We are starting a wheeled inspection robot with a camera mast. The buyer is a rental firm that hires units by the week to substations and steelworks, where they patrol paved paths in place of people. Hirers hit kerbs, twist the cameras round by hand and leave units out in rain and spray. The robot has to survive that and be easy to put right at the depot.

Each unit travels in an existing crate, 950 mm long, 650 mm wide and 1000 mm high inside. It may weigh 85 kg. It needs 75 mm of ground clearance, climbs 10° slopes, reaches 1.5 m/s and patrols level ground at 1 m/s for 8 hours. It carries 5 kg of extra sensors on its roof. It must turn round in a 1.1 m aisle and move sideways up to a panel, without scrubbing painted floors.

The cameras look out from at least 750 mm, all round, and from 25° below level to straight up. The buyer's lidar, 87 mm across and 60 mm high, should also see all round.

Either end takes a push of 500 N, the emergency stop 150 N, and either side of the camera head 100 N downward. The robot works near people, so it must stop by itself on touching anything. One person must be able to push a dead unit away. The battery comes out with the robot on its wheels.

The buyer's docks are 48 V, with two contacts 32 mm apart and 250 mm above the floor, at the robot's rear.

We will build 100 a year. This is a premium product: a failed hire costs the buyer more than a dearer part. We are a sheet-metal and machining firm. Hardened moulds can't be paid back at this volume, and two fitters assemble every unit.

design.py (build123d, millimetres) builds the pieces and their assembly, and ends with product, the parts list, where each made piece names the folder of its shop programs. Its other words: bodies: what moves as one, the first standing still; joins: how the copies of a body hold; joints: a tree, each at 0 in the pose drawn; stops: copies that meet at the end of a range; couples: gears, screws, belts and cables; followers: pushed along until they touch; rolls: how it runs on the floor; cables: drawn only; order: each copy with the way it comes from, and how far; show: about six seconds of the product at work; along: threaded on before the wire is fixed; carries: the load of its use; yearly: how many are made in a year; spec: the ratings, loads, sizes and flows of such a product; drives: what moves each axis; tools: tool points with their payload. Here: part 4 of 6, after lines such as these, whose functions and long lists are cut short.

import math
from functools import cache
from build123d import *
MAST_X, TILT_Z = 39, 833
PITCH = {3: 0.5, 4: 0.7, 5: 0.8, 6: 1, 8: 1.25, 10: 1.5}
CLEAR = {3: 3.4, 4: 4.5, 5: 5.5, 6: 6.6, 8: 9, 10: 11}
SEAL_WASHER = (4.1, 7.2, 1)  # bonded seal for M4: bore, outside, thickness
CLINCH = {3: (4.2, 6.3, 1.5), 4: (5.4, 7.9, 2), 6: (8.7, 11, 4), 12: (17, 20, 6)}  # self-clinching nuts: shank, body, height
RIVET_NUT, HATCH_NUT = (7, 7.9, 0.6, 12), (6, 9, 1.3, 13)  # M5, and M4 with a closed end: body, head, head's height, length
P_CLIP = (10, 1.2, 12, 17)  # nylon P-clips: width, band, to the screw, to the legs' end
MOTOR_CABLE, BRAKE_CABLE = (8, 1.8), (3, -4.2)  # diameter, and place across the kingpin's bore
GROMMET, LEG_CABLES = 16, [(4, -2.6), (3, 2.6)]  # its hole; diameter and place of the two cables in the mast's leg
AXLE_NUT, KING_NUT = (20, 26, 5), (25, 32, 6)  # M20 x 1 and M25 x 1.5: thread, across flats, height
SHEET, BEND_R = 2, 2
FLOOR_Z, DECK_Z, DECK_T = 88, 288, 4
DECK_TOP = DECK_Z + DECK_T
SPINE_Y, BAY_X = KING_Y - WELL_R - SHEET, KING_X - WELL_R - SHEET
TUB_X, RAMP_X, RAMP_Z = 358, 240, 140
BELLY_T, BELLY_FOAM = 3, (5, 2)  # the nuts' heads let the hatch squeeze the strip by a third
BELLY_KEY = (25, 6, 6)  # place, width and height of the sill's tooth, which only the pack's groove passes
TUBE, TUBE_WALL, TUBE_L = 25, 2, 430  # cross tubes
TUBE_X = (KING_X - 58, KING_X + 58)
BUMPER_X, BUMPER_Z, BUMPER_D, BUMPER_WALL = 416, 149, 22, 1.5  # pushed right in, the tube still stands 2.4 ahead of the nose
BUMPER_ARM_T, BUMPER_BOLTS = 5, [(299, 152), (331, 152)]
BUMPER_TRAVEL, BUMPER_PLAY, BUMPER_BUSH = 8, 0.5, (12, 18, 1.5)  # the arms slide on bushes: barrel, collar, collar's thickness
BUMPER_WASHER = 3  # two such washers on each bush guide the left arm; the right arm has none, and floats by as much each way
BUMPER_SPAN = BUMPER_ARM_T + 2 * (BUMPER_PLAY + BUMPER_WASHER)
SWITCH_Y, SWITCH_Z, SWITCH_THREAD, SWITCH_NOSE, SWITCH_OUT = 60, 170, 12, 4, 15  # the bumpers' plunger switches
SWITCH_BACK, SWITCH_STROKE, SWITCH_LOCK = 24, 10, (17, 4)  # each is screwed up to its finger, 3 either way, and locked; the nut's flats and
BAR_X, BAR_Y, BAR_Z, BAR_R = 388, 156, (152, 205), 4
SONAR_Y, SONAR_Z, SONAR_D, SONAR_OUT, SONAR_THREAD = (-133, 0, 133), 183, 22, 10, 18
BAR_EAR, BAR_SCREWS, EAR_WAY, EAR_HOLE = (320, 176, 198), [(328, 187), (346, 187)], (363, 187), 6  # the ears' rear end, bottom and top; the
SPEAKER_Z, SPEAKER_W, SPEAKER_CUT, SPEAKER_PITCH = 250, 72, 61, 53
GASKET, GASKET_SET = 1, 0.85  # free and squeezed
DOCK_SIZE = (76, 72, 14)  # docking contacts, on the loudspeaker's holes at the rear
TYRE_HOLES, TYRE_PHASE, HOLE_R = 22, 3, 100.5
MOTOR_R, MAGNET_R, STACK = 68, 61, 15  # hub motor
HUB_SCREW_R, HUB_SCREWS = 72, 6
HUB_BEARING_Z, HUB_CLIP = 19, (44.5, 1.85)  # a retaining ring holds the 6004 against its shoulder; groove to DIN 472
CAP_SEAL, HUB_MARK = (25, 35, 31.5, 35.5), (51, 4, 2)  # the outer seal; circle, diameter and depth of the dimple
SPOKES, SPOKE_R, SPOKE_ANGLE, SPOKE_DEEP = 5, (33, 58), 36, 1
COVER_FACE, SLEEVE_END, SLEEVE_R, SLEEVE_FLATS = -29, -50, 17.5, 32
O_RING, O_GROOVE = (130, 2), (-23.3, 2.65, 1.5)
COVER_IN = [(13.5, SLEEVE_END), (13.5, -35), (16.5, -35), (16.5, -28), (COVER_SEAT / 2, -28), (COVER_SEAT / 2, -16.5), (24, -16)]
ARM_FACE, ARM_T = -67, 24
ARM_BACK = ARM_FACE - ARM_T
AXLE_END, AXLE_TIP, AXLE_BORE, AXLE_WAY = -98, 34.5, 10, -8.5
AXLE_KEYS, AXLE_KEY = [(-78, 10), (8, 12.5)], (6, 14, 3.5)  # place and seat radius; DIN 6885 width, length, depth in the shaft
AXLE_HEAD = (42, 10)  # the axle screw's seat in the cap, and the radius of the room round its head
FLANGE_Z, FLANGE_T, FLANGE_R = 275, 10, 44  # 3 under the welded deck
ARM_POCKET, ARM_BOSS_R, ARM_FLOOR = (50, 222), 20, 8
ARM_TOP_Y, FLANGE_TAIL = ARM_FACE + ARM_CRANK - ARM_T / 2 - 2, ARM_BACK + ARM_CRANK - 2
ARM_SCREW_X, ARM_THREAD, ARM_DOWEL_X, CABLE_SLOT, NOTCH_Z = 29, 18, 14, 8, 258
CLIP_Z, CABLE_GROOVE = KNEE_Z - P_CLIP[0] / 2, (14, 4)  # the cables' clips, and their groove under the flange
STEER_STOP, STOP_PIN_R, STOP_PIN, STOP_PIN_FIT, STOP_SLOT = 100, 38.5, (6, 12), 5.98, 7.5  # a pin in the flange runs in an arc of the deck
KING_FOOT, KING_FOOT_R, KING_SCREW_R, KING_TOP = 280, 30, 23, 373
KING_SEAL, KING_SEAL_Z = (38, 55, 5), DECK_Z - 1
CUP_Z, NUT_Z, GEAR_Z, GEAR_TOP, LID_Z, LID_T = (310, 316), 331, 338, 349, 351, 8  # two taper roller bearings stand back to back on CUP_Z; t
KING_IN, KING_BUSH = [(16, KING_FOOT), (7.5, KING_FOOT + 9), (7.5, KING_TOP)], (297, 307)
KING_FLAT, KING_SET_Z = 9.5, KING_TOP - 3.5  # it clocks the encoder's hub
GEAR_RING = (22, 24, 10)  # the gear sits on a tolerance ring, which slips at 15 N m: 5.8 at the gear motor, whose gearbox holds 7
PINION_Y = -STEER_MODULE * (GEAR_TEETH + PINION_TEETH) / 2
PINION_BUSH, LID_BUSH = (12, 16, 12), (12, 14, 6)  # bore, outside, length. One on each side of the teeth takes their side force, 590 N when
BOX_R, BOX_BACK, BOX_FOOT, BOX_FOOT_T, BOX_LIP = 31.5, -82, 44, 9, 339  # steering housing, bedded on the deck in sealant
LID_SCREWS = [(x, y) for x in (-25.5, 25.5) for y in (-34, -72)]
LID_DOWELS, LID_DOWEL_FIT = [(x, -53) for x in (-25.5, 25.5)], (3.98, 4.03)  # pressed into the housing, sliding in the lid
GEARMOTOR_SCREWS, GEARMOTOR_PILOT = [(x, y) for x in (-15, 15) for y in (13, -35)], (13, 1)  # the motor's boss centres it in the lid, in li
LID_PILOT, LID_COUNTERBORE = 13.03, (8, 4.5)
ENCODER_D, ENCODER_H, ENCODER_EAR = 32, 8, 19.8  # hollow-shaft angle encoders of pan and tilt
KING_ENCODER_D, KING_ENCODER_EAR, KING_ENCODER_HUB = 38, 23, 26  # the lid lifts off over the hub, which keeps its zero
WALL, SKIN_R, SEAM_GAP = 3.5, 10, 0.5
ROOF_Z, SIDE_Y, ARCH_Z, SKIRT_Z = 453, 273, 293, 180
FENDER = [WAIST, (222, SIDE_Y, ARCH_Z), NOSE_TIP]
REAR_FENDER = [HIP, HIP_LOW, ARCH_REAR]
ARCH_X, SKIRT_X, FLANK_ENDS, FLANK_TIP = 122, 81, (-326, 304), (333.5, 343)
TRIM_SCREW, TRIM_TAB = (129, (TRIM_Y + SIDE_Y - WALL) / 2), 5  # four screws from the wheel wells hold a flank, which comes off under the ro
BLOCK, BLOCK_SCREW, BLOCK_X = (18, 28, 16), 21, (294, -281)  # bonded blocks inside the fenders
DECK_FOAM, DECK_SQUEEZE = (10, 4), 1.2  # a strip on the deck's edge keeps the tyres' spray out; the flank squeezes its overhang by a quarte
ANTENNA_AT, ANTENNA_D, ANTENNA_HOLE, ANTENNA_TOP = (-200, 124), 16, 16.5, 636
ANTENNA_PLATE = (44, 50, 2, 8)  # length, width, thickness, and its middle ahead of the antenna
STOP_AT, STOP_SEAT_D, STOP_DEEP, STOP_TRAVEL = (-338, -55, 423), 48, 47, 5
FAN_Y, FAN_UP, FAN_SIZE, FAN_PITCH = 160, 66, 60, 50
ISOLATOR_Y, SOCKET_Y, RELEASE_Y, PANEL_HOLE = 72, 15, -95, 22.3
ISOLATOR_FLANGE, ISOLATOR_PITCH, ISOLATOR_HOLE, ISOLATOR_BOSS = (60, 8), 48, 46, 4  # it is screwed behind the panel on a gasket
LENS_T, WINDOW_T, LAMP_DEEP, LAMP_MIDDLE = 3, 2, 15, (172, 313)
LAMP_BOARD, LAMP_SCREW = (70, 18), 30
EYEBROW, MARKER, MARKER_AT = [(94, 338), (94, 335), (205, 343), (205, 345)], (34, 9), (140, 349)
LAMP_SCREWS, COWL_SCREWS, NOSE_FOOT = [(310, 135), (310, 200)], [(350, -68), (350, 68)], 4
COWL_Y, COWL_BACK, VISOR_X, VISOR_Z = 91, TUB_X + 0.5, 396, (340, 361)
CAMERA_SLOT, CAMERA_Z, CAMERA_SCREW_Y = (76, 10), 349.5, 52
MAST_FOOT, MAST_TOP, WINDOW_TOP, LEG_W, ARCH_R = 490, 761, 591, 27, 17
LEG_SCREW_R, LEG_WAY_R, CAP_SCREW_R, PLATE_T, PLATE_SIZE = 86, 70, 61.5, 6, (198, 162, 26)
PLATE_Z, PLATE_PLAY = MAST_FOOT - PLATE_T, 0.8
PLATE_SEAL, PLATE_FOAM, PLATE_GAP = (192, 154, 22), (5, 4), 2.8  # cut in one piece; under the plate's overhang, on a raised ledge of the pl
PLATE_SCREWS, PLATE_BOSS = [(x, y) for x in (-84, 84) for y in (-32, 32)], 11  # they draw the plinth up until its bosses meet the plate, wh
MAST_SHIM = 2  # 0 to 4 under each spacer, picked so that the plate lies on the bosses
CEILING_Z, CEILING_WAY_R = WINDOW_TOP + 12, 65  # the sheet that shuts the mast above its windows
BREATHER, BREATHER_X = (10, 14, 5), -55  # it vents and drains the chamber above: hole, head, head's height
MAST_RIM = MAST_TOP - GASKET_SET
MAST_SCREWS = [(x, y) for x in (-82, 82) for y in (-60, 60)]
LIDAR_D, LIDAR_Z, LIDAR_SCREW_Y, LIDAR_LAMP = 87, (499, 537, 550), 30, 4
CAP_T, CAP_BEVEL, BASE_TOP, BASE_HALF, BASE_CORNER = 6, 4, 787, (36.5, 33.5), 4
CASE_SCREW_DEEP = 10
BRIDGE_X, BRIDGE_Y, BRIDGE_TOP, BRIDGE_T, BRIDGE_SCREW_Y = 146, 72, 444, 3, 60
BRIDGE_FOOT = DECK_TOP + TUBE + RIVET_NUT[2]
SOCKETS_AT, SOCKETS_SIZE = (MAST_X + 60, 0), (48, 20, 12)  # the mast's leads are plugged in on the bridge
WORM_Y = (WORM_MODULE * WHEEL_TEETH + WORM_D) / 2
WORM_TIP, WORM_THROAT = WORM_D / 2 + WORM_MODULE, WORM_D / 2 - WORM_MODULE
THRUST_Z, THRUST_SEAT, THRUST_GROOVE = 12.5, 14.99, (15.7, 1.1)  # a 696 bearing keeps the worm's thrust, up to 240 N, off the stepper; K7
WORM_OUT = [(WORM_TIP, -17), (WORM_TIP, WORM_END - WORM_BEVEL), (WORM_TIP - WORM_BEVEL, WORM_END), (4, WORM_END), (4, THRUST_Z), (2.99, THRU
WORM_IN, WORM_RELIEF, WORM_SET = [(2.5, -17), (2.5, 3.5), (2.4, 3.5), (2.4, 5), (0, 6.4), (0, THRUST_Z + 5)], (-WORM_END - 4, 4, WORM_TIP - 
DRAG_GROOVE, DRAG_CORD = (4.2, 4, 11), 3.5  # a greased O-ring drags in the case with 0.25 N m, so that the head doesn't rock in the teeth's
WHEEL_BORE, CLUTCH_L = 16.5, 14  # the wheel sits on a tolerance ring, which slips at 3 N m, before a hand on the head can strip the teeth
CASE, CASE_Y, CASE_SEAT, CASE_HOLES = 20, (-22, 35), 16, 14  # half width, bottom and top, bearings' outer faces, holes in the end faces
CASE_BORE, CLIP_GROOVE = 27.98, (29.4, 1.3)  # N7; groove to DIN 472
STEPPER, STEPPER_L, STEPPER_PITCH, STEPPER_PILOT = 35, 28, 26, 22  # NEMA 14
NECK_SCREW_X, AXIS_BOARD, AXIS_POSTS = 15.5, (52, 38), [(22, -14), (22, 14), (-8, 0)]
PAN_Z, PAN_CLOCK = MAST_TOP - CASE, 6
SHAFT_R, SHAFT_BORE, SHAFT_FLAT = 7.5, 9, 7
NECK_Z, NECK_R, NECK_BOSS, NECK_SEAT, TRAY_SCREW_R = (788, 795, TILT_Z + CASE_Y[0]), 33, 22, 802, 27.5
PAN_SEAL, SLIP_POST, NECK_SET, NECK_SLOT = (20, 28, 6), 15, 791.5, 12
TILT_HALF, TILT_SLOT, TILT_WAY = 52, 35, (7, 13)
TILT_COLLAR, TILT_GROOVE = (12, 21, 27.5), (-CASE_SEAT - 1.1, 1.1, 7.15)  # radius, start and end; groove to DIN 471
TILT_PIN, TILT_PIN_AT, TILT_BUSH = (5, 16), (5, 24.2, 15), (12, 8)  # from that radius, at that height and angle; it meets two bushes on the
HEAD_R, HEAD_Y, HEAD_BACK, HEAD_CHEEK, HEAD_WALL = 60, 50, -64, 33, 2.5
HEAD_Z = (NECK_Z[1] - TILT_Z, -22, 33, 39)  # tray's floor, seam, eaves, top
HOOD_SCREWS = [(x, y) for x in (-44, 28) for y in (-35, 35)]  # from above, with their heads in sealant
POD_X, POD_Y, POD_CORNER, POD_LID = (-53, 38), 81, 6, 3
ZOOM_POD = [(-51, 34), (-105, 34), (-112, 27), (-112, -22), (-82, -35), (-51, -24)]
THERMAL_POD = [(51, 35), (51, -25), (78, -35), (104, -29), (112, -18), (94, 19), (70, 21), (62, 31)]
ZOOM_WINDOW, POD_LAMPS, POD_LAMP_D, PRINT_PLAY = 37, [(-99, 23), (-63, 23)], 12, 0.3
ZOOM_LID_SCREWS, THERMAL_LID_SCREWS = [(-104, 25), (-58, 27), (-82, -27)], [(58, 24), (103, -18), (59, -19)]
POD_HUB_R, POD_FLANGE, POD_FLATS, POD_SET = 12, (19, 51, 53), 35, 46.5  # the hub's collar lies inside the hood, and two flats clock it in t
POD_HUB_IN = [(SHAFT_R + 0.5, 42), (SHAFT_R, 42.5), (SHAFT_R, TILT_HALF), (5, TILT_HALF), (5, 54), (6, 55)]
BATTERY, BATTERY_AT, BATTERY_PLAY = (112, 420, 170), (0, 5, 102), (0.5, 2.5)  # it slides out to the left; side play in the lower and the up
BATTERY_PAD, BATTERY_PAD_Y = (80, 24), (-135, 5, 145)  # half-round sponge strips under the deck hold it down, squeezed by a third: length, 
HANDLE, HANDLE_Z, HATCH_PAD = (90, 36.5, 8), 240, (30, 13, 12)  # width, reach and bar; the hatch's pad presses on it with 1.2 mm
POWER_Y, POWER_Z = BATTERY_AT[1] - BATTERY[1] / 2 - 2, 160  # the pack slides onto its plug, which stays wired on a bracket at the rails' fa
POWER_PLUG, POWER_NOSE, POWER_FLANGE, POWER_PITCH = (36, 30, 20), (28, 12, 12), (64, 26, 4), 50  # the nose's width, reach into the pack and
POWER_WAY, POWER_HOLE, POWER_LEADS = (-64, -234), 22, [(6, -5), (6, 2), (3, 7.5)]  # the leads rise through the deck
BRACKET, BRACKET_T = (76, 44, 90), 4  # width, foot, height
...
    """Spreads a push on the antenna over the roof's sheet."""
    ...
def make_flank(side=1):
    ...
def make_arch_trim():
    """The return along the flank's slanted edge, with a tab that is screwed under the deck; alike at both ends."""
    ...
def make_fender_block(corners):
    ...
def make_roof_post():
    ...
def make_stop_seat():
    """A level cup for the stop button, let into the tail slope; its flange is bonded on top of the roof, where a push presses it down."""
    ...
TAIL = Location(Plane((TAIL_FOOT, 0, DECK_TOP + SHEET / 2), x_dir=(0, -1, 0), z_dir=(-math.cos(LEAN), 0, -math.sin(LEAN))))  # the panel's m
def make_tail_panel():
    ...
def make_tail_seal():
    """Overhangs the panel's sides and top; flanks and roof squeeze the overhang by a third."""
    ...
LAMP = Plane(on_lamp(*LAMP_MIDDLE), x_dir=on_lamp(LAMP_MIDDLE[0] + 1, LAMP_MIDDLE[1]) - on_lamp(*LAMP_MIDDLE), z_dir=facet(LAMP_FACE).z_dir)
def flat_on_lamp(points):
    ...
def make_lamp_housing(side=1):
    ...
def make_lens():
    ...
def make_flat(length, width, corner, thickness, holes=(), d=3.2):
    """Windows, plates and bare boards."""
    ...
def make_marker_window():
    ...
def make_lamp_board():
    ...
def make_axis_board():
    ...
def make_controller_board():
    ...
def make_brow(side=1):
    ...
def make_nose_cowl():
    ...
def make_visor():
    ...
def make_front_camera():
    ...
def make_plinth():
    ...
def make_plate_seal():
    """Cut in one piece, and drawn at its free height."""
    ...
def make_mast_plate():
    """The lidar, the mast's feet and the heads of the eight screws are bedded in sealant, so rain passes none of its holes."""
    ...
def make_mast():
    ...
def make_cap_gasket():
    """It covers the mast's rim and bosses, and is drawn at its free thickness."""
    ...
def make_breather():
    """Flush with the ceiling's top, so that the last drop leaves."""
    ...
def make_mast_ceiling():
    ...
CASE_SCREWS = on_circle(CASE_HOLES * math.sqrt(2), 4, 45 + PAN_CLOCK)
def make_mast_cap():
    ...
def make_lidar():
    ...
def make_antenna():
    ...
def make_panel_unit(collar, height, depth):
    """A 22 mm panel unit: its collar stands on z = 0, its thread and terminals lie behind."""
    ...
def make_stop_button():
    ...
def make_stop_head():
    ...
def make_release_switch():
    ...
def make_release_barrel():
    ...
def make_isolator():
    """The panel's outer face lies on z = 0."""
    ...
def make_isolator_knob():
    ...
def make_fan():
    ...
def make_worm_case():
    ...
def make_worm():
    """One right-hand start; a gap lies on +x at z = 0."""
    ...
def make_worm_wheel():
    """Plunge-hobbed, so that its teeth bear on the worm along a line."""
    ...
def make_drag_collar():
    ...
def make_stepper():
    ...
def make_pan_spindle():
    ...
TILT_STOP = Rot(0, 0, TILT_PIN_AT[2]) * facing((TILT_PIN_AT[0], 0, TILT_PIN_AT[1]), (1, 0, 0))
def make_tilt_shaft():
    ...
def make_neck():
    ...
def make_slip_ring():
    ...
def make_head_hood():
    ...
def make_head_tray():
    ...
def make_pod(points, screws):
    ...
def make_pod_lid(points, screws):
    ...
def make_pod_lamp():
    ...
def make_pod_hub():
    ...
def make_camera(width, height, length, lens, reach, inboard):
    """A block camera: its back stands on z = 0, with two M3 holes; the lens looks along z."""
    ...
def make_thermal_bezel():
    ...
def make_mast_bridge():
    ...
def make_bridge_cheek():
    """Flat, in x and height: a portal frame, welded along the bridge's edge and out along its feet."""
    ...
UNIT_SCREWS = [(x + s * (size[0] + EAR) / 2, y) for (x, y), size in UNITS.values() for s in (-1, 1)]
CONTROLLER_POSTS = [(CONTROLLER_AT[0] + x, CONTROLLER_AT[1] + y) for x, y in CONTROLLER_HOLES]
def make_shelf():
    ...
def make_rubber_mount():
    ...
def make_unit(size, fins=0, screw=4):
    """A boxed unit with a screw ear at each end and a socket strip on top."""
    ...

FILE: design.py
def make_battery():
    """Bevelled at its far end, where its socket is, and with a groove along its underside; the handle is at the near end."""
    (w, l, h), (wide, reach, bar), (x, key, high) = BATTERY, HANDLE, BELLY_KEY
    with BuildPart() as pack:
        Box(w, l, h, align=LOW)
        chamfer(pack.faces().sort_by(Axis.Y)[0].edges(), 2.5)
        with Locations((x, 0)):
            Box(key + 4, l, high + 1, align=LOW, mode=CUT)
        with BuildSketch(Plane((0, l / 2, HANDLE_Z - BATTERY_AT[2]))):
            RectangleRounded(wide, 2 * reach, bar + 4)
            RectangleRounded(wide - 2 * bar, 2 * (reach - bar), 4, mode=CUT)
        extrude(amount=bar / 2 + 2, both=True)
        with Locations((0, -l / 2, POWER_Z - BATTERY_AT[2])):
            Box(POWER_NOSE[0] + 0.2, 2 * POWER_NOSE[1] + 2, POWER_NOSE[2] + 0.2, mode=CUT)
    return pack.part


def make_battery_plug():
    """Its flange stands on z = 0, behind the bracket; the tapered nose points down, and floats 0.25 each way."""
    (w, l, h), (wide, reach, high), (length, width, thick) = POWER_PLUG, POWER_NOSE, POWER_FLANGE
    with BuildPart() as plug:
        Box(wide, high, BRACKET_T + BATTERY_AT[1] - BATTERY[1] / 2 - POWER_Y + reach, align=HIGH)
        chamfer(plug.faces().sort_by(Axis.Z)[0].edges(), 2.5)
        add(make_flat(length, width, 3, thick, [(s * POWER_PITCH / 2, 0) for s in (1, -1)], CLEAR[4]))
        Box(w, h, thick + l, align=LOW)
    return plug.part


def make_brake_resistor():
    with BuildPart() as resistor:
        Box(*RESISTOR, align=LOW)
        with GridLocations(0, 2 * RESISTOR_SCREW_Y, 1, 2):
            Cylinder(2, 8, align=LOW, mode=CUT)
    return resistor.part


def make_wheel_drive():
    l, w, h = DRIVE_SIZE
    with BuildPart() as drive:
        Box(l, w, h, align=LOW)
        with Locations((0, 0, h)):
            with GridLocations(0, 10, 1, 11):
                Box(l - 50, 5, 8, align=HIGH, mode=CUT)
            with GridLocations(l - 28, 0, 2, 1):
                Box(14, w - 20, 10, align=LOW)  # plug-in terminals
        with Locations(*DRIVE_SCREWS):
            Cylinder(2, 8, align=LOW, mode=CUT)
    return drive.part


# ================================================================ places
UP, DOWN = (0, 0, 1), (0, 0, -1)
WHEELS = [c * WHEEL for c in CORNERS]
HUBS = [w * Rot(0, 0, 180 / SPOKES) for w in WHEELS]
PINIONS = [c * Pos(0, PINION_Y) * Rot(0, 0, 90) for c in CORNERS]
CLIPS = [c * Pos(0, ARM_BACK, CLIP_Z) * Rot(90, 0, 0) for c in CORNERS]
BRAKE_CLIPS = [c * Pos(BRAKE_CABLE[1], ARM_FACE, CLIP_Z) * Rot(0, 0, 180) * Rot(90, 0, 0) for c in CORNERS]
LOWER_CUPS, UPPER_CUPS = [c * facing((0, 0, CUP_Z[0]), DOWN) for c in CORNERS], [c * Pos(0, 0, CUP_Z[1]) for c in CORNERS]
DECK_EDGES = [Pos(0, 0, DECK_TOP + DECK_FOAM[1] / 2) * Rot(a, 0, 0) for a in (0, 180)]
ENDS = [Rot(0, 0, 0), Rot(0, 0, 180)]
SWITCHES = [e * facing((TUB_X, s * SWITCH_Y, SWITCH_Z), (1, 0, 0)) for e in ENDS for s in (1, -1)]
on_wells = lambda places, y, out: [e * facing((x, s * y, z), (0, s * out, 0)) for e in ENDS for s in (1, -1) for x, z in places]
both_sides = lambda y, thickness: [Pos(0, at) * Rot(90, 0, 0) for at in (y + thickness, -y)]
RAILS = [e * Pos(x, 0, z) * Rot(turn, 0, 0) for x, z, turn in zip(RAIL_X, (FLOOR_Z + SHEET, DECK_Z), (0, 180)) for e in ENDS]
RAIL_PINS = [Pos(s * (x + (RAIL_REBATE[0] - RAIL[0]) / 2), -RAIL_PIN_Y, z) for x, z in zip(RAIL_X, (FLOOR_Z + SHEET, DECK_Z - RAIL[2])) for s in (1, -1)]
POWER = Pos(0, POWER_Y - BRACKET_T, POWER_Z) * Rot(90, 0, 0)
MAST, HEAD = Pos(MAST_X, 0, 0), Pos(MAST_X, 0, TILT_Z)
PAN, LEG = MAST * Rot(0, 0, PAN_CLOCK), MAST * Rot(0, 0, 135)
CASES = [PAN * Pos(0, 0, PAN_Z), HEAD * Rot(90, 0, 0)]
CAP_SCREWS = [MAST * Pos(x, y, MAST_TOP + CAP_T) for x, y in on_circle(CAP_SCREW_R, 4, 45)]
PAN_SCREWS = [MAST * Pos(x, y, BASE_TOP - CASE_SCREW_DEEP) for x, y in CASE_SCREWS]
WORMS = [c * Location(Plane((0, WORM_Y, 0), x_dir=(0, 1, 0), z_dir=(1, 0, 0))) for c in CASES]
AXIS_BOARDS = [c * Location(Plane((CASE + BOARD_POST, CASE_Y[1] - 1 - AXIS_BOARD[0] / 2, 0), x_dir=(0, 1, 0), z_dir=(1, 0, 0))) for c in CASES]
AXIS_HOLES = [(y - CASE_Y[1] + 1 + AXIS_BOARD[0] / 2, z) for y, z in AXIS_POSTS]
LAMP_HOLES = [(-LAMP_SCREW, 0), (LAMP_SCREW, 0)]
mirrored = lambda v: Vector(v.X, -v.Y, v.Z)
LAMPS = [LAMP.location, Plane(mirrored(LAMP.origin), x_dir=-mirrored(LAMP.x_dir), z_dir=mirrored(LAMP.z_dir)).location]
LENSES = [LAMPS[0] * Pos(0, 0, -LENS_T), LAMPS[1] * Rot(0, 180, 0)]
MARKER_X, MARKER_Y = flat_on_lamp([MARKER_AT])[0]
FORWARD = Location(Plane.YZ)  # x to the left, y up, z forward
LOOK = Location(Plane((0, 0, 0), x_dir=UP, z_dir=(1, 0, 0)))
SHELF_TOP, SPACER_L = SHELF_Z + SHELF_T, PLATE_Z - BRIDGE_TOP - MAST_SHIM
LID_PLACES = [*ZOOM_LID_SCREWS, *THERMAL_LID_SCREWS]
TAIL_UNITS = [TAIL * Pos(-y, FAN_UP, SHEET / 2) for y in (ISOLATOR_Y, SOCKET_Y, RELEASE_Y)]
FANS = [TAIL * Pos(s * FAN_Y, FAN_UP, -SHEET / 2 - GASKET_SET) * Rot(180, 0, 0) for s in (1, -1)]
SLIP = CASES[0] * Pos(0, 0, -CASE - SLIP_POST) * Rot(0, 0, 45)
IMU = Pos(*IMU_AT, BRIDGE_TOP - BRIDGE_T) * Rot(180, 0, 0)
SOCKETS = Pos(*SOCKETS_AT, BRIDGE_TOP) * Rot(0, 0, 90)
ENCODERS = [c * Pos(0, 0, -CASE) * Rot(180, 0, 45) for c in CASES]
TILT_BUSHES = [CASES[1] * Pos(s * CASE_HOLES, -s * CASE_HOLES, CASE) for s in (1, -1)]
square = lambda pitch: [(a * pitch / 2, b * pitch / 2) for a in (1, -1) for b in (1, -1)]

if __name__ == "__main__":
    cap, button, flush, grub, plain = map(cache, (make_cap_screw, make_button_screw, make_sunk_screw, make_set_screw, make_ring))
    inner, outer, nut, key, post = map(cache, (make_inner_ring, make_outer_ring, make_nut, make_key, make_hex_post))
    unit = {name: make_unit(size, 11 if name == "Computer" else 0) for name, (_, size) in UNITS.items()}
    on_shelf = lambda name: Pos(*UNITS[name][0], SHELF_TOP) * unit[name]
    on_deck = lambda name: Pos(*FUSE_BLOCKS[name][0], DECK_TOP) * make_unit(FUSE_BLOCKS[name][1])

    def copies(piece, places):
        return [place * piece for place in places]

    assembly = Compound(children=[
        make_tub_floor(),  # Tub floor-1
        *copies(make_well_wall(), ENDS),  # Left well wall
        *copies(make_well_wall(-1), ENDS),  # Right well wall
        make_deck(),  # Deck-1
        *copies(make_cross_tube(True), [e * Pos(TUBE_X[0], 0, DECK_TOP + TUBE / 2) for e in ENDS]),  # Inner cross tube
        *copies(make_cross_tube(), [e * Pos(TUBE_X[1], 0, DECK_TOP + TUBE / 2) for e in ENDS]),  # Outer cross tube
        *copies(make_clinch_nut(6), on_wells(BUMPER_BOLTS, SPINE_Y, -1)),  # Bumper nut
        *copies(make_bumper_tube(), [e * Pos(BUMPER_X, 0, BUMPER_Z) for e in ENDS]),  # Bumper tube
        *copies(make_bumper_arm(), [e * place for e in ENDS for place in both_sides(ARM_Y, BUMPER_ARM_T)]),  # Bumper arm
        *copies(make_bumper_finger(), [e * Pos(FINGER_X + BUMPER_ARM_T / 2, 0) * turn * FORWARD for e in ENDS for turn in ENDS]),  # Bumper finger
        *copies(make_tube_plug(), [e * facing((BUMPER_X + BUMPER_TIP[0], s * BUMPER_TIP[1], BUMPER_Z), (-math.sin(SWEEP), s * math.cos(SWEEP), 0)) for e in ENDS for s in (1, -1)]),  # Tube plug
        *copies(make_bumper_bush(), on_wells(BUMPER_BOLTS, SPINE_Y + SHEET, 1)),  # Bumper bush
        *copies(plain(BUMPER_BUSH[0] + 0.2, BUMPER_BUSH[1], 0, BUMPER_WASHER), [e * facing((x, SPINE_Y + SHEET + y, z), (0, 1, 0)) for e in ENDS for y in (0, BUMPER_SPAN - BUMPER_WASHER) for x, z in BUMPER_BOLTS]),  # Bumper washer
        *copies(button(6, 20), on_wells(BUMPER_BOLTS, SPINE_Y + SHEET + BUMPER_SPAN + BUMPER_BUSH[2], 1)),  # Bumper screw
        *copies(make_clinch_nut(SWITCH_THREAD), [s * facing((0, 0, -SHEET), DOWN) for s in SWITCHES]),  # Switch nut
        *copies(make_bumper_switch(), SWITCHES),  # Bumper switch
        *copies(plain(0, 7, 0, SWITCH_OUT), SWITCHES),  # Switch plunger
        *copies(nut(SWITCH_THREAD, *SWITCH_LOCK), [s * facing((0, 0, -SHEET - CLINCH[SWITCH_THREAD][2]), DOWN) for s in SWITCHES]),  # Switch lock nut
        *copies(make_grommet(SHEET, [(3, 0)]), [e * facing((TUB_X - SHEET, 0, SONAR_Z), (1, 0, 0)) for e in ENDS]),  # Tub grommet
        *copies(make_sensor_bar(), ENDS),  # Sensor bar
        *copies(make_bar_ear(), [e * place for e in ENDS for place in both_sides(SPINE_Y + SHEET, SHEET)]),  # Bar ear
        *copies(make_grommet(SHEET, [(2.5, 0)], EAR_HOLE), [e * place * Pos(*EAR_WAY) for e in ENDS for place in both_sides(SPINE_Y + SHEET, SHEET)]),  # Ear grommet
        *copies(make_clinch_nut(4), on_wells(BAR_SCREWS, SPINE_Y, -1)),  # Bar nut
        *copies(button(4, 8), on_wells(BAR_SCREWS, SPINE_Y + 2 * SHEET, 1)),  # Bar screw
        *copies(make_sonar(), [e * facing((BAR_X, y, SONAR_Z), (1, 0, 0)) for e in ENDS for y in SONAR_Y]),  # Ultrasonic sensor
        *copies(nut(SONAR_THREAD, 22, 4), [e * facing((BAR_X - SHEET, y, SONAR_Z), (-1, 0, 0)) for e in ENDS for y in SONAR_Y]),  # Sensor nut
        *copies(make_gasket(SPEAKER_W, SPEAKER_CUT, SPEAKER_PITCH, 3), [e * Pos(TUB_X, 0, SPEAKER_Z) * FORWARD for e in ENDS]),  # End gasket
        Pos(TUB_X + GASKET_SET, 0, SPEAKER_Z) * FORWARD * make_speaker(),  # Loudspeaker-1
        ENDS[1] * Pos(TUB_X + GASKET_SET, 0, SPEAKER_Z) * FORWARD * make_dock_block(),  # Dock block-1
        *copies(make_dock_contact(), [ENDS[1] * Pos(TUB_X + GASKET_SET + DOCK_SIZE[2], y, SPEAKER_Z) * FORWARD for y in (-16, 16)]),  # Dock contact
        *copies(make_clinch_nut(3), [e * facing((TUB_X - SHEET, y, SPEAKER_Z + z), (-1, 0, 0)) for e in ENDS for y, z in square(SPEAKER_PITCH)]),  # End nut
        *copies(cap(3, 8), [e * Pos(TUB_X + GASKET_SET + 2, y, SPEAKER_Z + z) * FORWARD for e in ENDS for y, z in square(SPEAKER_PITCH)]),  # End screw
        *copies(make_wheel_drive(), [e * Pos(DRIVE_X, 0, FLOOR_Z + SHEET) for e in ENDS]),  # Wheel drive
        *copies(make_brake_resistor(), [e * Pos(RESISTOR_X, 0, FLOOR_Z + SHEET) for e in ENDS]),  # Braking resistor
        *copies(button(4, 8), [facing((x, y, FLOOR_Z), DOWN) for x, y in FLOOR_SCREWS]),  # Drive screw
        *copies(make_battery_rail(), RAILS),  # Battery rail
        *copies(plain(0, RAIL_PIN, 0, RAIL[2]), RAIL_PINS),  # Rail pin
        *copies(button(4, 10), [facing((x, y, FLOOR_Z), DOWN) for x, y in LOWER_RAIL_SCREWS]),  # Lower rail screw
        *copies(button(4, 12), [Pos(x, y, DECK_TOP) for x, y in UPPER_RAIL_SCREWS]),  # Upper rail screw
        Pos(BATTERY_AT) * make_battery(),  # Battery-1
        *copies(make_battery_pad(), [Pos(0, y, DECK_Z) for y in BATTERY_PAD_Y]),  # Battery pad
        make_plug_bracket(),  # Plug bracket-1
        *copies(button(4, 8), [facing((x, y, FLOOR_Z), DOWN) for x, y in BRACKET_SCREWS]),  # Bracket screw
        POWER * make_battery_plug(),  # Battery plug-1
        *copies(button(4, 8), [POWER * Pos(s * POWER_PITCH / 2, 0, POWER_FLANGE[2]) for s in (1, -1)]),  # Plug screw
        Pos(*POWER_WAY, DECK_Z) * make_grommet(DECK_T, POWER_LEADS, POWER_HOLE),  # Power grommet-1
        *copies(make_rivet_nut(4, HATCH_NUT, 1), BELLY_SCREWS),  # Hatch nut
        make_belly_hatch(),  # Belly hatch-1
        make_hatch_seal(),  # Hatch seal-1
        SIDE * Pos(0, HANDLE_Z, HATCH_OUT - HATCH_PAD[1]) * make_flat(*HATCH_PAD[::2], 2, HATCH_PAD[1]),  # Hatch pad-1
        *copies(button(4, 12), [s * Pos(0, 0, HATCH_NUT[2] + BELLY_T) for s in BELLY_SCREWS]),  # Hatch screw

        *copies(make_tyre(), [w * Rot(0, 0, TYRE_PHASE) for w in WHEELS]),  # Tyre
        *copies(make_hub(), HUBS),  # Hub
        *copies(make_hub_cover(), HUBS),  # Hub cover
        *copies(make_o_ring(*O_GROOVE[:2], MOTOR_R - O_GROOVE[2], O_RING[1]), HUBS),  # Cover seal
        *copies(button(4, 12), [h * facing((x, y, COVER_FACE), DOWN) for h in HUBS for x, y in on_circle(HUB_SCREW_R, HUB_SCREWS)]),  # Cover screw
        *copies(plain(2 * MAGNET_R, 2 * MOTOR_R - 0.06, -STACK, STACK), HUBS),  # Magnet ring
        *copies(outer(6004), [h * Pos(0, 0, HUB_BEARING_Z) for h in HUBS]),  # Hub bearing outer
        *copies(inner(6004), [w * Pos(0, 0, HUB_BEARING_Z) for w in WHEELS]),  # Hub bearing inner
        *copies(make_circlip(HUB_CLIP, 3.5), [h * facing((0, 0, HUB_BEARING_Z), DOWN) for h in HUBS]),  # Hub circlip
        *copies(outer(6005), [h * Pos(0, 0, -28) for h in HUBS]),  # Cover bearing outer
        *copies(inner(6005), [w * Pos(0, 0, -28) for w in WHEELS]),  # Cover bearing inner
        *copies(plain(25.01, 33.1, -35, -29), HUBS),  # Axle seal
        *copies(plain(CAP_SEAL[0] - 0.02, CAP_SEAL[1] + 0.1, *CAP_SEAL[2:]), HUBS),  # Cap seal
        *copies(make_wave_washer(), [w * Pos(0, 0, COVER_IN[-1][1]) for w in WHEELS]),  # Wave washer
        *copies(plain(56.06, 66, -19, -15), HUBS),  # Wheel encoder ring
        *copies(make_encoder_reader(), WHEELS),  # Wheel encoder reader
        *copies(make_stator(), WHEELS),  # Stator
        *copies(make_windings(), [w * Rot(a, 0, 0) for w in WHEELS for a in (0, 180)]),  # Windings
        *copies(make_axle(), WHEELS),  # Axle
        *copies(key(*AXLE_KEY[:2]), [w * Pos(r - AXLE_KEY[2], 0, z) for w in WHEELS for z, r in AXLE_KEYS]),  # Axle key
        *copies(make_axle_cap(), WHEELS),  # Axle cap
        *copies(button(10, 25), [w * Pos(0, 0, AXLE_HEAD[0]) for w in WHEELS]),  # Axle screw
        *copies(nut(*AXLE_NUT), [w * facing((0, 0, ARM_BACK), DOWN) for w in WHEELS]),  # Axle nut
        *copies(plain(MOTOR_CABLE[0], AXLE_BORE + 0.4, AXLE_END, AXLE_END + 10), WHEELS),  # Axle bush
        *copies(make_p_clip(MOTOR_CABLE[0]), CLIPS),  # Cable clip
        *copies(make_p_clip(BRAKE_CABLE[0]), BRAKE_CLIPS),  # Brake lead clip
        *copies(button(4, 8), [c * Pos(P_CLIP[2], 0, 2 * P_CLIP[1]) for pair in zip(CLIPS, BRAKE_CLIPS) for c in pair]),  # Clip screw
        *copies(make_brake_body(), WHEELS),  # Brake
        *copies(make_brake_disc(), HUBS),  # Brake disc
        *copies(cap(5, 16), [c * facing((x, ARM_FACE - ARM_FLOOR, z), (0, -1, 0)) for c in CORNERS for x, z in BRAKE_SCREWS]),  # Brake screw

        *copies(make_knuckle_arm(), CORNERS),  # Knuckle arm
        *copies(make_steering_flange(), CORNERS),  # Steering flange
        *copies(plain(0, 5, 0, 16), [c * Pos(s * ARM_DOWEL_X, ARM_TOP_Y, FLANGE_Z - 9) for c in CORNERS for s in (1, -1)]),  # Arm dowel
        *copies(flush(8, 25), [c * Pos(s * ARM_SCREW_X, ARM_TOP_Y, FLANGE_Z + FLANGE_T) for c in CORNERS for s in (1, -1)]),  # Arm screw
        *copies(plain(0, STOP_PIN[0], 0, STOP_PIN[1]), [c * Pos(0, -STOP_PIN_R, FLANGE_Z + CABLE_GROOVE[1]) for c in CORNERS]),  # Steering stop pin
        *copies(make_kingpin(), CORNERS),  # Kingpin
        *copies(plain(2 * KING_IN[-1][0] - 2, 2 * KING_IN[-1][0] - 0.08, KING_BUSH[1], KING_TOP + 1), CORNERS),  # Kingpin liner
        *copies(make_cable_bush(), CORNERS),  # Kingpin bush
        *copies(flush(5, 10), [c * facing((x, y, FLANGE_Z), DOWN) for c in CORNERS for x, y in on_circle(KING_SCREW_R, 4, 45)]),  # Kingpin screw
        *copies(make_steering_housing(), CORNERS),  # Steering housing
        *copies(plain(PINION_BUSH[0] + 0.01, PINION_BUSH[1] + 0.04, BOX_LIP - PINION_BUSH[2], BOX_LIP), PINIONS),  # Pinion bush
        *copies(flush(5, 12), [facing((x, y, DECK_Z), DOWN) for x, y in HOUSING_SCREWS]),  # Housing screw
        *copies(make_cup(32005), UPPER_CUPS),  # Kingpin bearing outer
        *copies(make_cone(32005), UPPER_CUPS),  # Kingpin bearing inner
        *copies(make_cup(32006), LOWER_CUPS),  # Lower kingpin bearing outer
        *copies(make_cone(32006), LOWER_CUPS),  # Lower kingpin bearing inner
        *copies(plain(KING_SEAL[0] - 0.02, KING_SEAL[1] + 0.1, KING_SEAL_Z, KING_SEAL_Z + KING_SEAL[2]), CORNERS),  # Kingpin seal
        *copies(nut(*KING_NUT), [c * Pos(0, 0, NUT_Z) for c in CORNERS]),  # Kingpin nut
        *copies(make_steering_gear(), CORNERS),  # Steering gear
        *copies(plain(GEAR_RING[0] - 0.06, GEAR_RING[1] + 0.04, GEAR_Z, GEAR_Z + GEAR_RING[2]), CORNERS),  # Steering clutch
        *copies(plain(0, 4, 0, 12), [c * Pos(x, y, LID_Z - 8) for c in CORNERS for x, y in LID_DOWELS]),  # Lid dowel
        *copies(make_steering_lid(), [c * Pos(0, 0, LID_Z) for c in CORNERS]),  # Steering lid

        *copies(plain(LID_BUSH[0] + 0.01, LID_BUSH[1] + 0.04, LID_Z, LID_Z + LID_BUSH[2]), PINIONS),  # Lid bush
        *copies(cap(4, 16), [c * Pos(x, y, LID_Z + LID_T) for c in CORNERS for x, y in LID_SCREWS]),  # Lid screw
        *copies(make_gearmotor(), [c * Pos(0, PINION_Y, LID_Z + LID_T) for c in CORNERS]),  # Steering motor
        *copies(make_d_shaft(8, 7, -15, 30.95, -15, -3), [p * Pos(0, 0, LID_Z + LID_T) for p in PINIONS]),  # Steering motor shaft
        *copies(cap(4, 8), [c * facing((x, y + PINION_Y, LID_Z + LID_COUNTERBORE[1]), DOWN) for c in CORNERS for x, y in GEARMOTOR_SCREWS]),  # Steering motor screw
        *copies(make_steering_pinion(), PINIONS),  # Steering pinion
        *copies(make_encoder_body(KING_ENCODER_D, KING_ENCODER_HUB + 1, KING_ENCODER_EAR, True), [c * Pos(0, 0, LID_Z + LID_T) for c in CORNERS]),  # Steering encoder
        *copies(make_encoder_hub(), CORNERS),  # Steering encoder hub
        *copies(grub(3, 3), [c * facing((KING_FLAT + 3, 0, KING_SET_Z), (1, 0, 0)) for c in CORNERS]),  # Encoder set screw
        *copies(flush(3, 6), [c * Pos(s * KING_ENCODER_EAR, 0, LID_Z + LID_T + 2) for c in CORNERS for s in (1, -1)]),  # Steering encoder screw

        *copies(make_rubber_mount(), [Pos(x, y, DECK_TOP) for x, y in MOUNTS]),  # Rubber mount
        Pos(0, 0, SHELF_Z) * make_shelf(),  # Electronics shelf-1
        *copies(button(4, 8), [Pos(x, y, SHELF_TOP) for x, y in MOUNTS]),  # Shelf screw
        on_shelf("Computer"),  # Computer-1
        on_shelf("Router"),  # Router-1
        on_shelf("Ethernet switch"),  # Ethernet switch-1
        on_shelf("Converter 24 V"),  # Converter 24 V-1
        on_shelf("Converter 12 V"),  # Converter 12 V-1
        on_shelf("Contactor"),  # Contactor-1
        on_shelf("Safety relay"),  # Safety relay-1
        on_shelf("Minus bar"),  # Minus bar-1
        on_shelf("Brake module"),  # Brake module-1
        on_shelf("Precharge relay"),  # Precharge relay-1
        on_shelf("Precharge resistor"),  # Precharge resistor-1
        *copies(button(4, 6), [Pos(x, y, SHELF_TOP + EAR_T) for x, y in UNIT_SCREWS]),  # Unit screw
        on_deck("Fuse block"),  # Fuse block-1
        on_deck("Rail fuse block"),  # Rail fuse block-1
        *copies(button(4, 6), [Pos(x, y, DECK_TOP + EAR_T) for x, y in FUSE_SCREWS]),  # Fuse block screw
        *copies(post(BOARD_POST), [Pos(x, y, SHELF_TOP) for x, y in CONTROLLER_POSTS]),  # Controller post
        Pos(*CONTROLLER_AT, SHELF_TOP + BOARD_POST) * make_controller_board(),  # Controller board-1
        *copies(button(3, 6), [Pos(x, y, SHELF_TOP + BOARD_POST + BOARD_T) for x, y in CONTROLLER_POSTS]),  # Controller screw
        make_mast_bridge(),  # Mast bridge-1
        *copies(make_bridge_cheek(), both_sides(BRIDGE_Y, BRIDGE_T)),  # Bridge cheek
        *copies(make_clinch_nut(6), [MAST * facing((x, y, BRIDGE_TOP - BRIDGE_T), DOWN) for x, y in MAST_SCREWS]),  # Bridge nut
        *copies(make_rivet_nut(5, RIVET_NUT), [e * Pos(TUBE_X[0], s * BRIDGE_SCREW_Y, DECK_TOP + TUBE) for e in ENDS for s in (1, -1)]),  # Rivet nut
        *copies(button(5, 12), [e * Pos(TUBE_X[0], s * BRIDGE_SCREW_Y, BRIDGE_FOOT + BRIDGE_T) for e in ENDS for s in (1, -1)]),  # Bridge screw
        IMU * make_unit(IMU_SIZE, screw=3),  # Inertial sensor-1
        *copies(button(3, 5), [IMU * Pos(s * (IMU_SIZE[0] + EAR) / 2, 0, EAR_T) for s in (1, -1)]),  # Inertial sensor screw
        SOCKETS * make_unit(SOCKETS_SIZE, screw=3),  # Mast sockets-1
        *copies(button(3, 5), [SOCKETS * Pos(s * (SOCKETS_SIZE[0] + EAR) / 2, 0, EAR_T) for s in (1, -1)]),  # Socket screw

        make_upper_shell(),  # Upper shell-1
        make_seam_seal(),  # Seam seal-1
        *copies(make_roof_post(), [Pos(x, y, DECK_TOP) for x, y in POSTS]),  # Roof post
        *copies(plain(5, 6, -8, 0), [facing((x, y, DECK_TOP), DOWN) for x, y in POSTS]),  # Post insert
        *copies(button(5, 10), [facing((x, y, DECK_Z), DOWN) for x, y in POSTS]),  # Post screw
        *copies(make_antenna(), [Pos(x, y, ROOF_Z) for x, y in sides([ANTENNA_AT])]),  # Antenna
        *copies(make_antenna_plate(), [Pos(x + ANTENNA_PLATE[3], y, ROOF_Z - WALL - ANTENNA_PLATE[2]) for x, y in sides([ANTENNA_AT])]),  # Antenna plate
        *copies(nut(16, 20, 4), [facing((x, y, ROOF_Z - WALL - ANTENNA_PLATE[2]), DOWN) for x, y in sides([ANTENNA_AT])]),  # Antenna nut
        make_stop_seat(),  # Stop seat-1
        Pos(STOP_AT) * make_stop_button(),  # Stop button-1
        Pos(STOP_AT) * make_stop_head(),  # Stop button head-1
        Pos(STOP_AT) * Pos(0, 0, -3) * Rot(180, 0, 0) * nut(22, 26, 5),  # Stop button nut-1
        *copies(make_deck_seal(BLOCK_X[1] + BLOCK[0] / 2 + 1, BLOCK_X[0] - BLOCK[0] / 2 - 2), DECK_EDGES),  # Deck seal
        *copies(make_deck_seal(FLANK_ENDS[0], BLOCK_X[1] - BLOCK[0] / 2 - 0.5), DECK_EDGES),  # Rear deck seal
        make_flank(),  # Left flank-1
        make_flank(-1),  # Right flank-1
        *copies(make_arch_trim(), [Pos(0, y) * Rot(0, 0, 0 if x > 0 else 180) for x, y in TRIM_SCREWS]),  # Arch trim
        *copies(button(4, 10), [facing((x, y, DECK_Z - TRIM_TAB), DOWN) for x, y in TRIM_SCREWS]),  # Trim screw
        *copies(make_fender_block(FENDER), FRONT_BLOCKS),  # Front fender block
        *copies(make_fender_block(REAR_FENDER), REAR_BLOCKS),  # Rear fender block
        *copies(plain(4, 5, -6, 0), [facing((x, y, DECK_TOP), DOWN) for x, y in BLOCK_SCREWS]),  # Block insert
        *copies(flush(4, 10), [facing((x, y, DECK_Z), DOWN) for x, y in BLOCK_SCREWS]),  # Block screw
        make_tail_panel(),  # Tail panel-1
        make_tail_seal(),  # Tail seal-1
        *copies(button(4, 6), [Pos(x, y, DECK_TOP + SHEET) for x, y in TAIL_SCREWS]),  # Tail screw
        *copies(make_fan(), FANS),  # Fan
        *copies(make_gasket(FAN_SIZE, FAN_SIZE - 4, FAN_PITCH, 4), [f * Pos(0, 0, -GASKET_SET) for f in FANS]),  # Fan gasket
        *copies(button(4, 10), [f * facing((x, y, -SHEET - GASKET_SET), DOWN) for f in FANS for x, y in square(FAN_PITCH)]),  # Fan screw
        TAIL_UNITS[0] * make_isolator(),  # Isolator-1
        TAIL_UNITS[0] * Pos(0, 0, ISOLATOR_BOSS) * make_isolator_knob(),  # Isolator knob-1
        TAIL_UNITS[0] * Pos(0, 0, -SHEET - GASKET) * make_gasket(ISOLATOR_FLANGE[0], ISOLATOR_HOLE, ISOLATOR_PITCH, 4),  # Isolator gasket-1
        *copies(button(4, 10), [TAIL_UNITS[0] * Pos(x, y) for x, y in square(ISOLATOR_PITCH)]),  # Isolator screw
        TAIL_UNITS[1] * make_panel_unit(28, 12, 24),  # Charging socket-1
        TAIL_UNITS[2] * make_release_switch(),  # Brake release switch-1
        TAIL_UNITS[2] * make_release_barrel(),  # Release barrel-1
        *copies(nut(22, 26, 5), [t * facing((0, 0, -SHEET), DOWN) for t in TAIL_UNITS[1:]]),  # Tail nut
        make_nose_cowl(),  # Nose cowl-1
        *copies(button(4, 8), [Pos(x, y, DECK_TOP + NOSE_FOOT) for x, y in [*COWL_SCREWS, *sides(LAMP_SCREWS)]]),  # Nose screw
        Pos(VISOR_X, 0, CAMERA_Z) * FORWARD * make_visor(),  # Visor-1
        Pos(VISOR_X - 7, 0, CAMERA_Z) * FORWARD * make_front_camera(),  # Front camera-1
        *copies(plain(3, 4, -4, 0), [facing((VISOR_X - 7, s * CAMERA_SCREW_Y, CAMERA_Z), (-1, 0, 0)) for s in (1, -1)]),  # Camera insert
        *copies(button(3, 6), [facing((VISOR_X - 9, s * CAMERA_SCREW_Y, CAMERA_Z), (-1, 0, 0)) for s in (1, -1)]),  # Front camera screw
        make_lamp_housing(),  # Left lamp housing-1
        make_lamp_housing(-1),  # Right lamp housing-1
        make_brow(),  # Left brow-1
        make_brow(-1),  # Right brow-1
        *copies(make_lens(), LENSES),  # Lamp lens
        *copies(make_marker_window(), [l * Pos(s * MARKER_X, MARKER_Y, -2) for l, s in zip(LAMPS, (1, -1))]),  # Marker window
        *copies(make_lamp_board(), [l * Pos(0, 0, -LAMP_DEEP) for l in LAMPS]),  # Lamp board
        *copies(plain(3, 4, -4, 0), [l * Pos(x, y, -LAMP_DEEP) for l in LAMPS for x, y in LAMP_HOLES]),  # Lamp insert
        *copies(button(3, 6), [l * Pos(x, y, BOARD_T - LAMP_DEEP) for l in LAMPS for x, y in LAMP_HOLES]),  # Lamp screw

        make_plinth(),  # Plinth-1
        *copies(plain(4, 5, -6, 0), [MAST * Pos(x, y, PLATE_Z) for x, y in PLATE_SCREWS]),  # Plinth insert
        *copies(plain(6.1, 12, 0, MAST_SHIM), [MAST * Pos(x, y, BRIDGE_TOP) for x, y in MAST_SCREWS]),  # Mast shim
        *copies(post(SPACER_L, 6), [MAST * Pos(x, y, BRIDGE_TOP + MAST_SHIM) for x, y in MAST_SCREWS]),  # Mast spacer
        MAST * Pos(0, 0, PLATE_Z) * make_mast_plate(),  # Mast plate-1
        MAST * Pos(0, 0, PLATE_Z - PLATE_GAP) * make_plate_seal(),  # Plate seal-1
        LEG * Pos(LEG_WAY_R, 0, PLATE_Z) * make_grommet(PLATE_T, LEG_CABLES),  # Mast grommet-1
        *copies(flush(6, 16), [MAST * Pos(x, y, MAST_FOOT) for x, y in MAST_SCREWS]),  # Mast screw
        *copies(flush(4, 12), [MAST * Pos(x, y, MAST_FOOT) for x, y in PLATE_SCREWS]),  # Plate screw
        MAST * Pos(0, 0, MAST_FOOT) * make_lidar(),  # Lidar-1
        MAST * plain(LIDAR_D - 12, LIDAR_D - 0.5, *LIDAR_Z[:2]),  # Lidar window-1
        *copies(button(5, 12), [MAST * facing((0, s * LIDAR_SCREW_Y, PLATE_Z), DOWN) for s in (1, -1)]),  # Lidar screw
        MAST * make_mast(),  # Mast-1
        MAST * Pos(0, 0, CEILING_Z) * make_mast_ceiling(),  # Mast ceiling-1
        LEG * Pos(CEILING_WAY_R, 0, CEILING_Z) * make_grommet(SHEET, LEG_CABLES),  # Ceiling grommet-1
        MAST * Pos(BREATHER_X, 0, CEILING_Z) * make_breather(),  # Breather-1
        *copies(cap(5, 16), [MAST * facing((x, y, PLATE_Z), DOWN) for x, y in on_circle(LEG_SCREW_R, 4, 45)]),  # Leg screw
        MAST * Pos(0, 0, MAST_RIM) * make_cap_gasket(),  # Cap gasket-1
        MAST * make_mast_cap(),  # Mast cap-1
        *copies(plain(*SEAL_WASHER[:2], 0, SEAL_WASHER[2]), CAP_SCREWS + PAN_SCREWS),  # Sealing washer
        *copies(button(4, 16), [s * Pos(0, 0, SEAL_WASHER[2]) for s in CAP_SCREWS]),  # Cap screw
        MAST * plain(PAN_SEAL[0] - 0.02, PAN_SEAL[1] + 0.1, BASE_TOP - PAN_SEAL[2], BASE_TOP),  # Pan seal-1
        *copies(cap(4, 25), [s * Pos(0, 0, SEAL_WASHER[2]) for s in PAN_SCREWS]),  # Pan case screw

        *copies(make_worm_case(), CASES),  # Worm case
        *copies(outer(6902), [c * Pos(0, 0, z) for c in CASES for z in (-CASE_SEAT, CASE_SEAT - 7)]),  # Head bearing outer
        *copies(inner(6902), [c * Pos(0, 0, z) for c in CASES for z in (-CASE_SEAT, CASE_SEAT - 7)]),  # Head bearing inner
        *copies(make_circlip(CLIP_GROOVE, 2.5), [c * Pos(0, 0, CASE_SEAT) for c in CASES]),  # Circlip
        *copies(make_worm_wheel(), CASES),  # Worm wheel
        *copies(make_drag_collar(), CASES),  # Drag collar
        *copies(make_o_ring(*DRAG_GROOVE, DRAG_CORD), CASES),  # Drag ring
        *copies(plain(2 * SHAFT_R - 0.05, WHEEL_BORE + 0.04, -CLUTCH_L / 2, CLUTCH_L / 2), CASES),  # Slip clutch
        *copies(make_worm(), WORMS),  # Worm
        *copies(outer(696), [w * Pos(0, 0, THRUST_Z) for w in WORMS]),  # Worm bearing outer
        *copies(inner(696), [w * Pos(0, 0, THRUST_Z) for w in WORMS]),  # Worm bearing inner
        *copies(make_circlip(THRUST_GROOVE, 1.4), [w * Pos(0, 0, WORM_OUT[-1][1]) for w in WORMS]),  # Worm circlip
        *copies(grub(3, 3), [w * facing((WORM_TIP, 0, WORM_SET), (1, 0, 0)) for w in WORMS]),  # Worm set screw
        *copies(make_stepper(), [w * Pos(0, 0, -CASE) for w in WORMS]),  # Stepper
        *copies(plain(0, 5, 4 - STEPPER_L, 22), [w * Pos(0, 0, -CASE) for w in WORMS]),  # Stepper shaft
        *copies(cap(3, 35), [w * Pos(STEPPER_PITCH / 2, s * STEPPER_PITCH / 2, CASE - 8.5) for w in WORMS for s in (1, -1)]),  # Stepper screw
        *copies(make_encoder_body(ENCODER_D, 22.4, ENCODER_EAR), ENCODERS),  # Angle encoder
        *copies(plain(15, 22, 0.5, ENCODER_H), ENCODERS),  # Angle encoder hub
        *copies(cap(3, 6), [e * Pos(s * ENCODER_EAR, 0, 2) for e in ENCODERS for s in (1, -1)]),  # Encoder screw
        *copies(post(BOARD_POST), [b * Pos(x, y, -BOARD_POST) for b in AXIS_BOARDS for x, y in AXIS_HOLES]),  # Axis board post
        *copies(make_axis_board(), AXIS_BOARDS),  # Axis board
        *copies(button(3, 6), [b * Pos(x, y, BOARD_T) for b in AXIS_BOARDS for x, y in AXIS_HOLES]),  # Axis board screw
        PAN * make_pan_spindle(),  # Pan spindle-1
        MAST * plain(SHAFT_BORE - 1, SHAFT_BORE - 0.08, PAN_Z - 21, NECK_SEAT),  # Spindle liner-1
        *copies(post(SLIP_POST), [SLIP * Pos(s * ENCODER_EAR, 0, SLIP_POST) * Rot(180, 0, 0) for s in (1, -1)]),  # Slip ring post
        SLIP * make_slip_ring(),  # Slip ring-1
        SLIP * plain(0, SHAFT_BORE - 0.06, -19.8, 13),  # Slip ring rotor-1
        *copies(cap(3, 6), [SLIP * facing((s * ENCODER_EAR, 0, -2), DOWN) for s in (1, -1)]),  # Slip ring screw
        MAST * make_neck(),  # Neck-1
        PAN * facing((0, 19.5, NECK_SET), (0, 1, 0)) * grub(4, 10),  # Neck set screw-1
        *copies(cap(4, 25), [MAST * facing((s * NECK_SCREW_X, 0, NECK_Z[0] + 5), DOWN) for s in (1, -1)]),  # Neck screw
        HEAD * make_head_tray(),  # Head tray-1
        *copies(button(3, 8), [MAST * Pos(x, y, NECK_Z[1] + HEAD_WALL) for x, y in on_circle(TRAY_SCREW_R, 4, 45)]),  # Tray screw
        HEAD * make_head_hood(),  # Head hood-1
        *copies(plain(3, 4, -4, 0), [HEAD * Pos(x, y, HEAD_Z[3] - HEAD_WALL) for x, y in HOOD_SCREWS]),  # Hood insert
        *copies(flush(3, 8), [HEAD * Pos(x, y, HEAD_Z[3]) for x, y in HOOD_SCREWS]),  # Hood screw
        CASES[1] * make_tilt_shaft(),  # Tilt shaft-1
        CASES[1] * Pos(0, 0, TILT_GROOVE[0] + 0.1) * make_circlip((2 * TILT_GROOVE[2] + 4, TILT_GROOVE[1]), 2),  # Shaft circlip-1
        CASES[1] * TILT_STOP * plain(0, TILT_PIN[0], 0, TILT_PIN[1]),  # Tilt stop pin-1
        *copies(plain(4.3, TILT_BUSH[0], 0, TILT_BUSH[1]), TILT_BUSHES),  # Tilt stop bush
        *copies(cap(4, 16), [b * Pos(0, 0, TILT_BUSH[1]) for b in TILT_BUSHES]),  # Tilt stop screw
        *copies(make_pod_hub(), [HEAD * Rot(s * 90, 0, 0) for s in (1, -1)]),  # Pod hub
        *copies(plain(2 * POD_HUB_R + 0.2, 34, HEAD_Y - 0.2, POD_FLANGE[1]), [HEAD * Rot(s * 90, 0, 0) for s in (1, -1)]),  # Pod felt
        *copies(plain(SHAFT_BORE - 1, 2 * POD_HUB_IN[3][0] + 0.4, TILT_HALF, POD_HUB_IN[-1][1]), [HEAD * Rot(s * 90, 0, 0) for s in (1, -1)]),  # Pod grommet
        *copies(grub(4, 5), [HEAD * facing((-SHAFT_FLAT - 5, s * POD_SET, 0), (-1, 0, 0)) for s in (-1, 1)]),  # Pod set screw
        HEAD * make_pod(ZOOM_POD, ZOOM_LID_SCREWS),  # Zoom pod-1
        HEAD * make_pod(THERMAL_POD, THERMAL_LID_SCREWS),  # Thermal pod-1
        HEAD * make_pod_lid(ZOOM_POD, ZOOM_LID_SCREWS),  # Zoom pod lid-1
        HEAD * make_pod_lid(THERMAL_POD, THERMAL_LID_SCREWS),  # Thermal pod lid-1
        *copies(plain(3, 4, -4, 0), [HEAD * facing((POD_X[0] + POD_LID, y, z), (-1, 0, 0)) for y, z in LID_PLACES]),  # Pod insert
        *copies(button(3, 8), [HEAD * facing((POD_X[0], y, z), (-1, 0, 0)) for y, z in LID_PLACES]),  # Pod lid screw
        HEAD * Pos(POD_X[0] + POD_LID, -POD_Y) * LOOK * make_camera(35, 34, 66, 30, 82, -1),  # Zoom camera-1
        HEAD * Pos(POD_X[0] + POD_LID, POD_Y) * LOOK * make_camera(28, 28, 58, 24, 82, 1),  # Thermal camera-1
        *copies(button(3, 8), [HEAD * facing((POD_X[0], s * POD_Y, z), (-1, 0, 0)) for s in (-1, 1) for z in (-10, 10)]),  # Camera screw
        HEAD * Pos(POD_X[1], -POD_Y) * LOOK * plain(0, ZOOM_WINDOW, -3, -1),  # Zoom window-1
        *copies(make_pod_lamp(), [HEAD * Pos(POD_X[1], y, z) * LOOK for y, z in POD_LAMPS]),  # Pod lamp
        HEAD * Pos(POD_X[1], POD_Y) * LOOK * make_thermal_bezel(),  # Thermal bezel-1
        HEAD * Pos(POD_X[1], POD_Y) * LOOK * plain(0, 25, -2, 0),  # Thermal window-1
    ])


# ================================================================ the product
def made(folder, material, finish, **more):
    return {"folder": folder, "material": material, "finish": finish, **more}


def bought(name, material, finish, grams, threads=()):
    return {"bought": name, "material": material, "finish": finish, "grams": grams, **({"threads": list(threads)} if threads else {})}


def thread(male, d, start, end, pitch=None, at=((0, 0),)):
    return [{"male": male, "d": d, "pitch": pitch or PITCH[d], "from": [x, y, start], "to": [x, y, end]} for x, y in at]


def n(piece, *numbers):
    return [f"{piece}-{k}" for k in numbers or (1,)]


def each(piece, count, group=0):
    """The copies of that piece in one of several like groups."""
    return n(piece, *range(group * count + 1, (group + 1) * count + 1))


def way(place, direction):
    return [round(v, 4) for v in (place * Pos(direction)).position - place.position]


def spot(place, *point):
    return [round(v, 1) for v in (place * Pos(*point)).position]


STEEL, TUBE_STEEL, SHAFT_STEEL, STAINLESS = "mild steel S235", "structural steel S355", "steel C45", "stainless steel 303"
ALU, SHEET_ALU, EXTRUDED, CAST_ALU = "aluminium 6061-T6", "aluminium 5052-H32", "aluminium 6063-T6", "aluminium A356"
BLACK, DARK, GREY, GUNMETAL = "#161617 paint", "#3b3c3e paint", "#8b8c8e paint", "#707174 paint"
MOTOR = "outer-rotor frameless hub motor 136 x 30, 48 V 250 W, 7 N m, Hall sensors"
BRAKE = "spring-applied hollow-shaft holding brake 15 N m, lifts at 48 V 18 W, holds at 24 V 4.5 W, 90 x 29"
GEARMOTOR = "worm gear motor 24 V 30 rpm, 1.8 N m, 58 x 40, shaft 8 mm, self-locking gearbox"
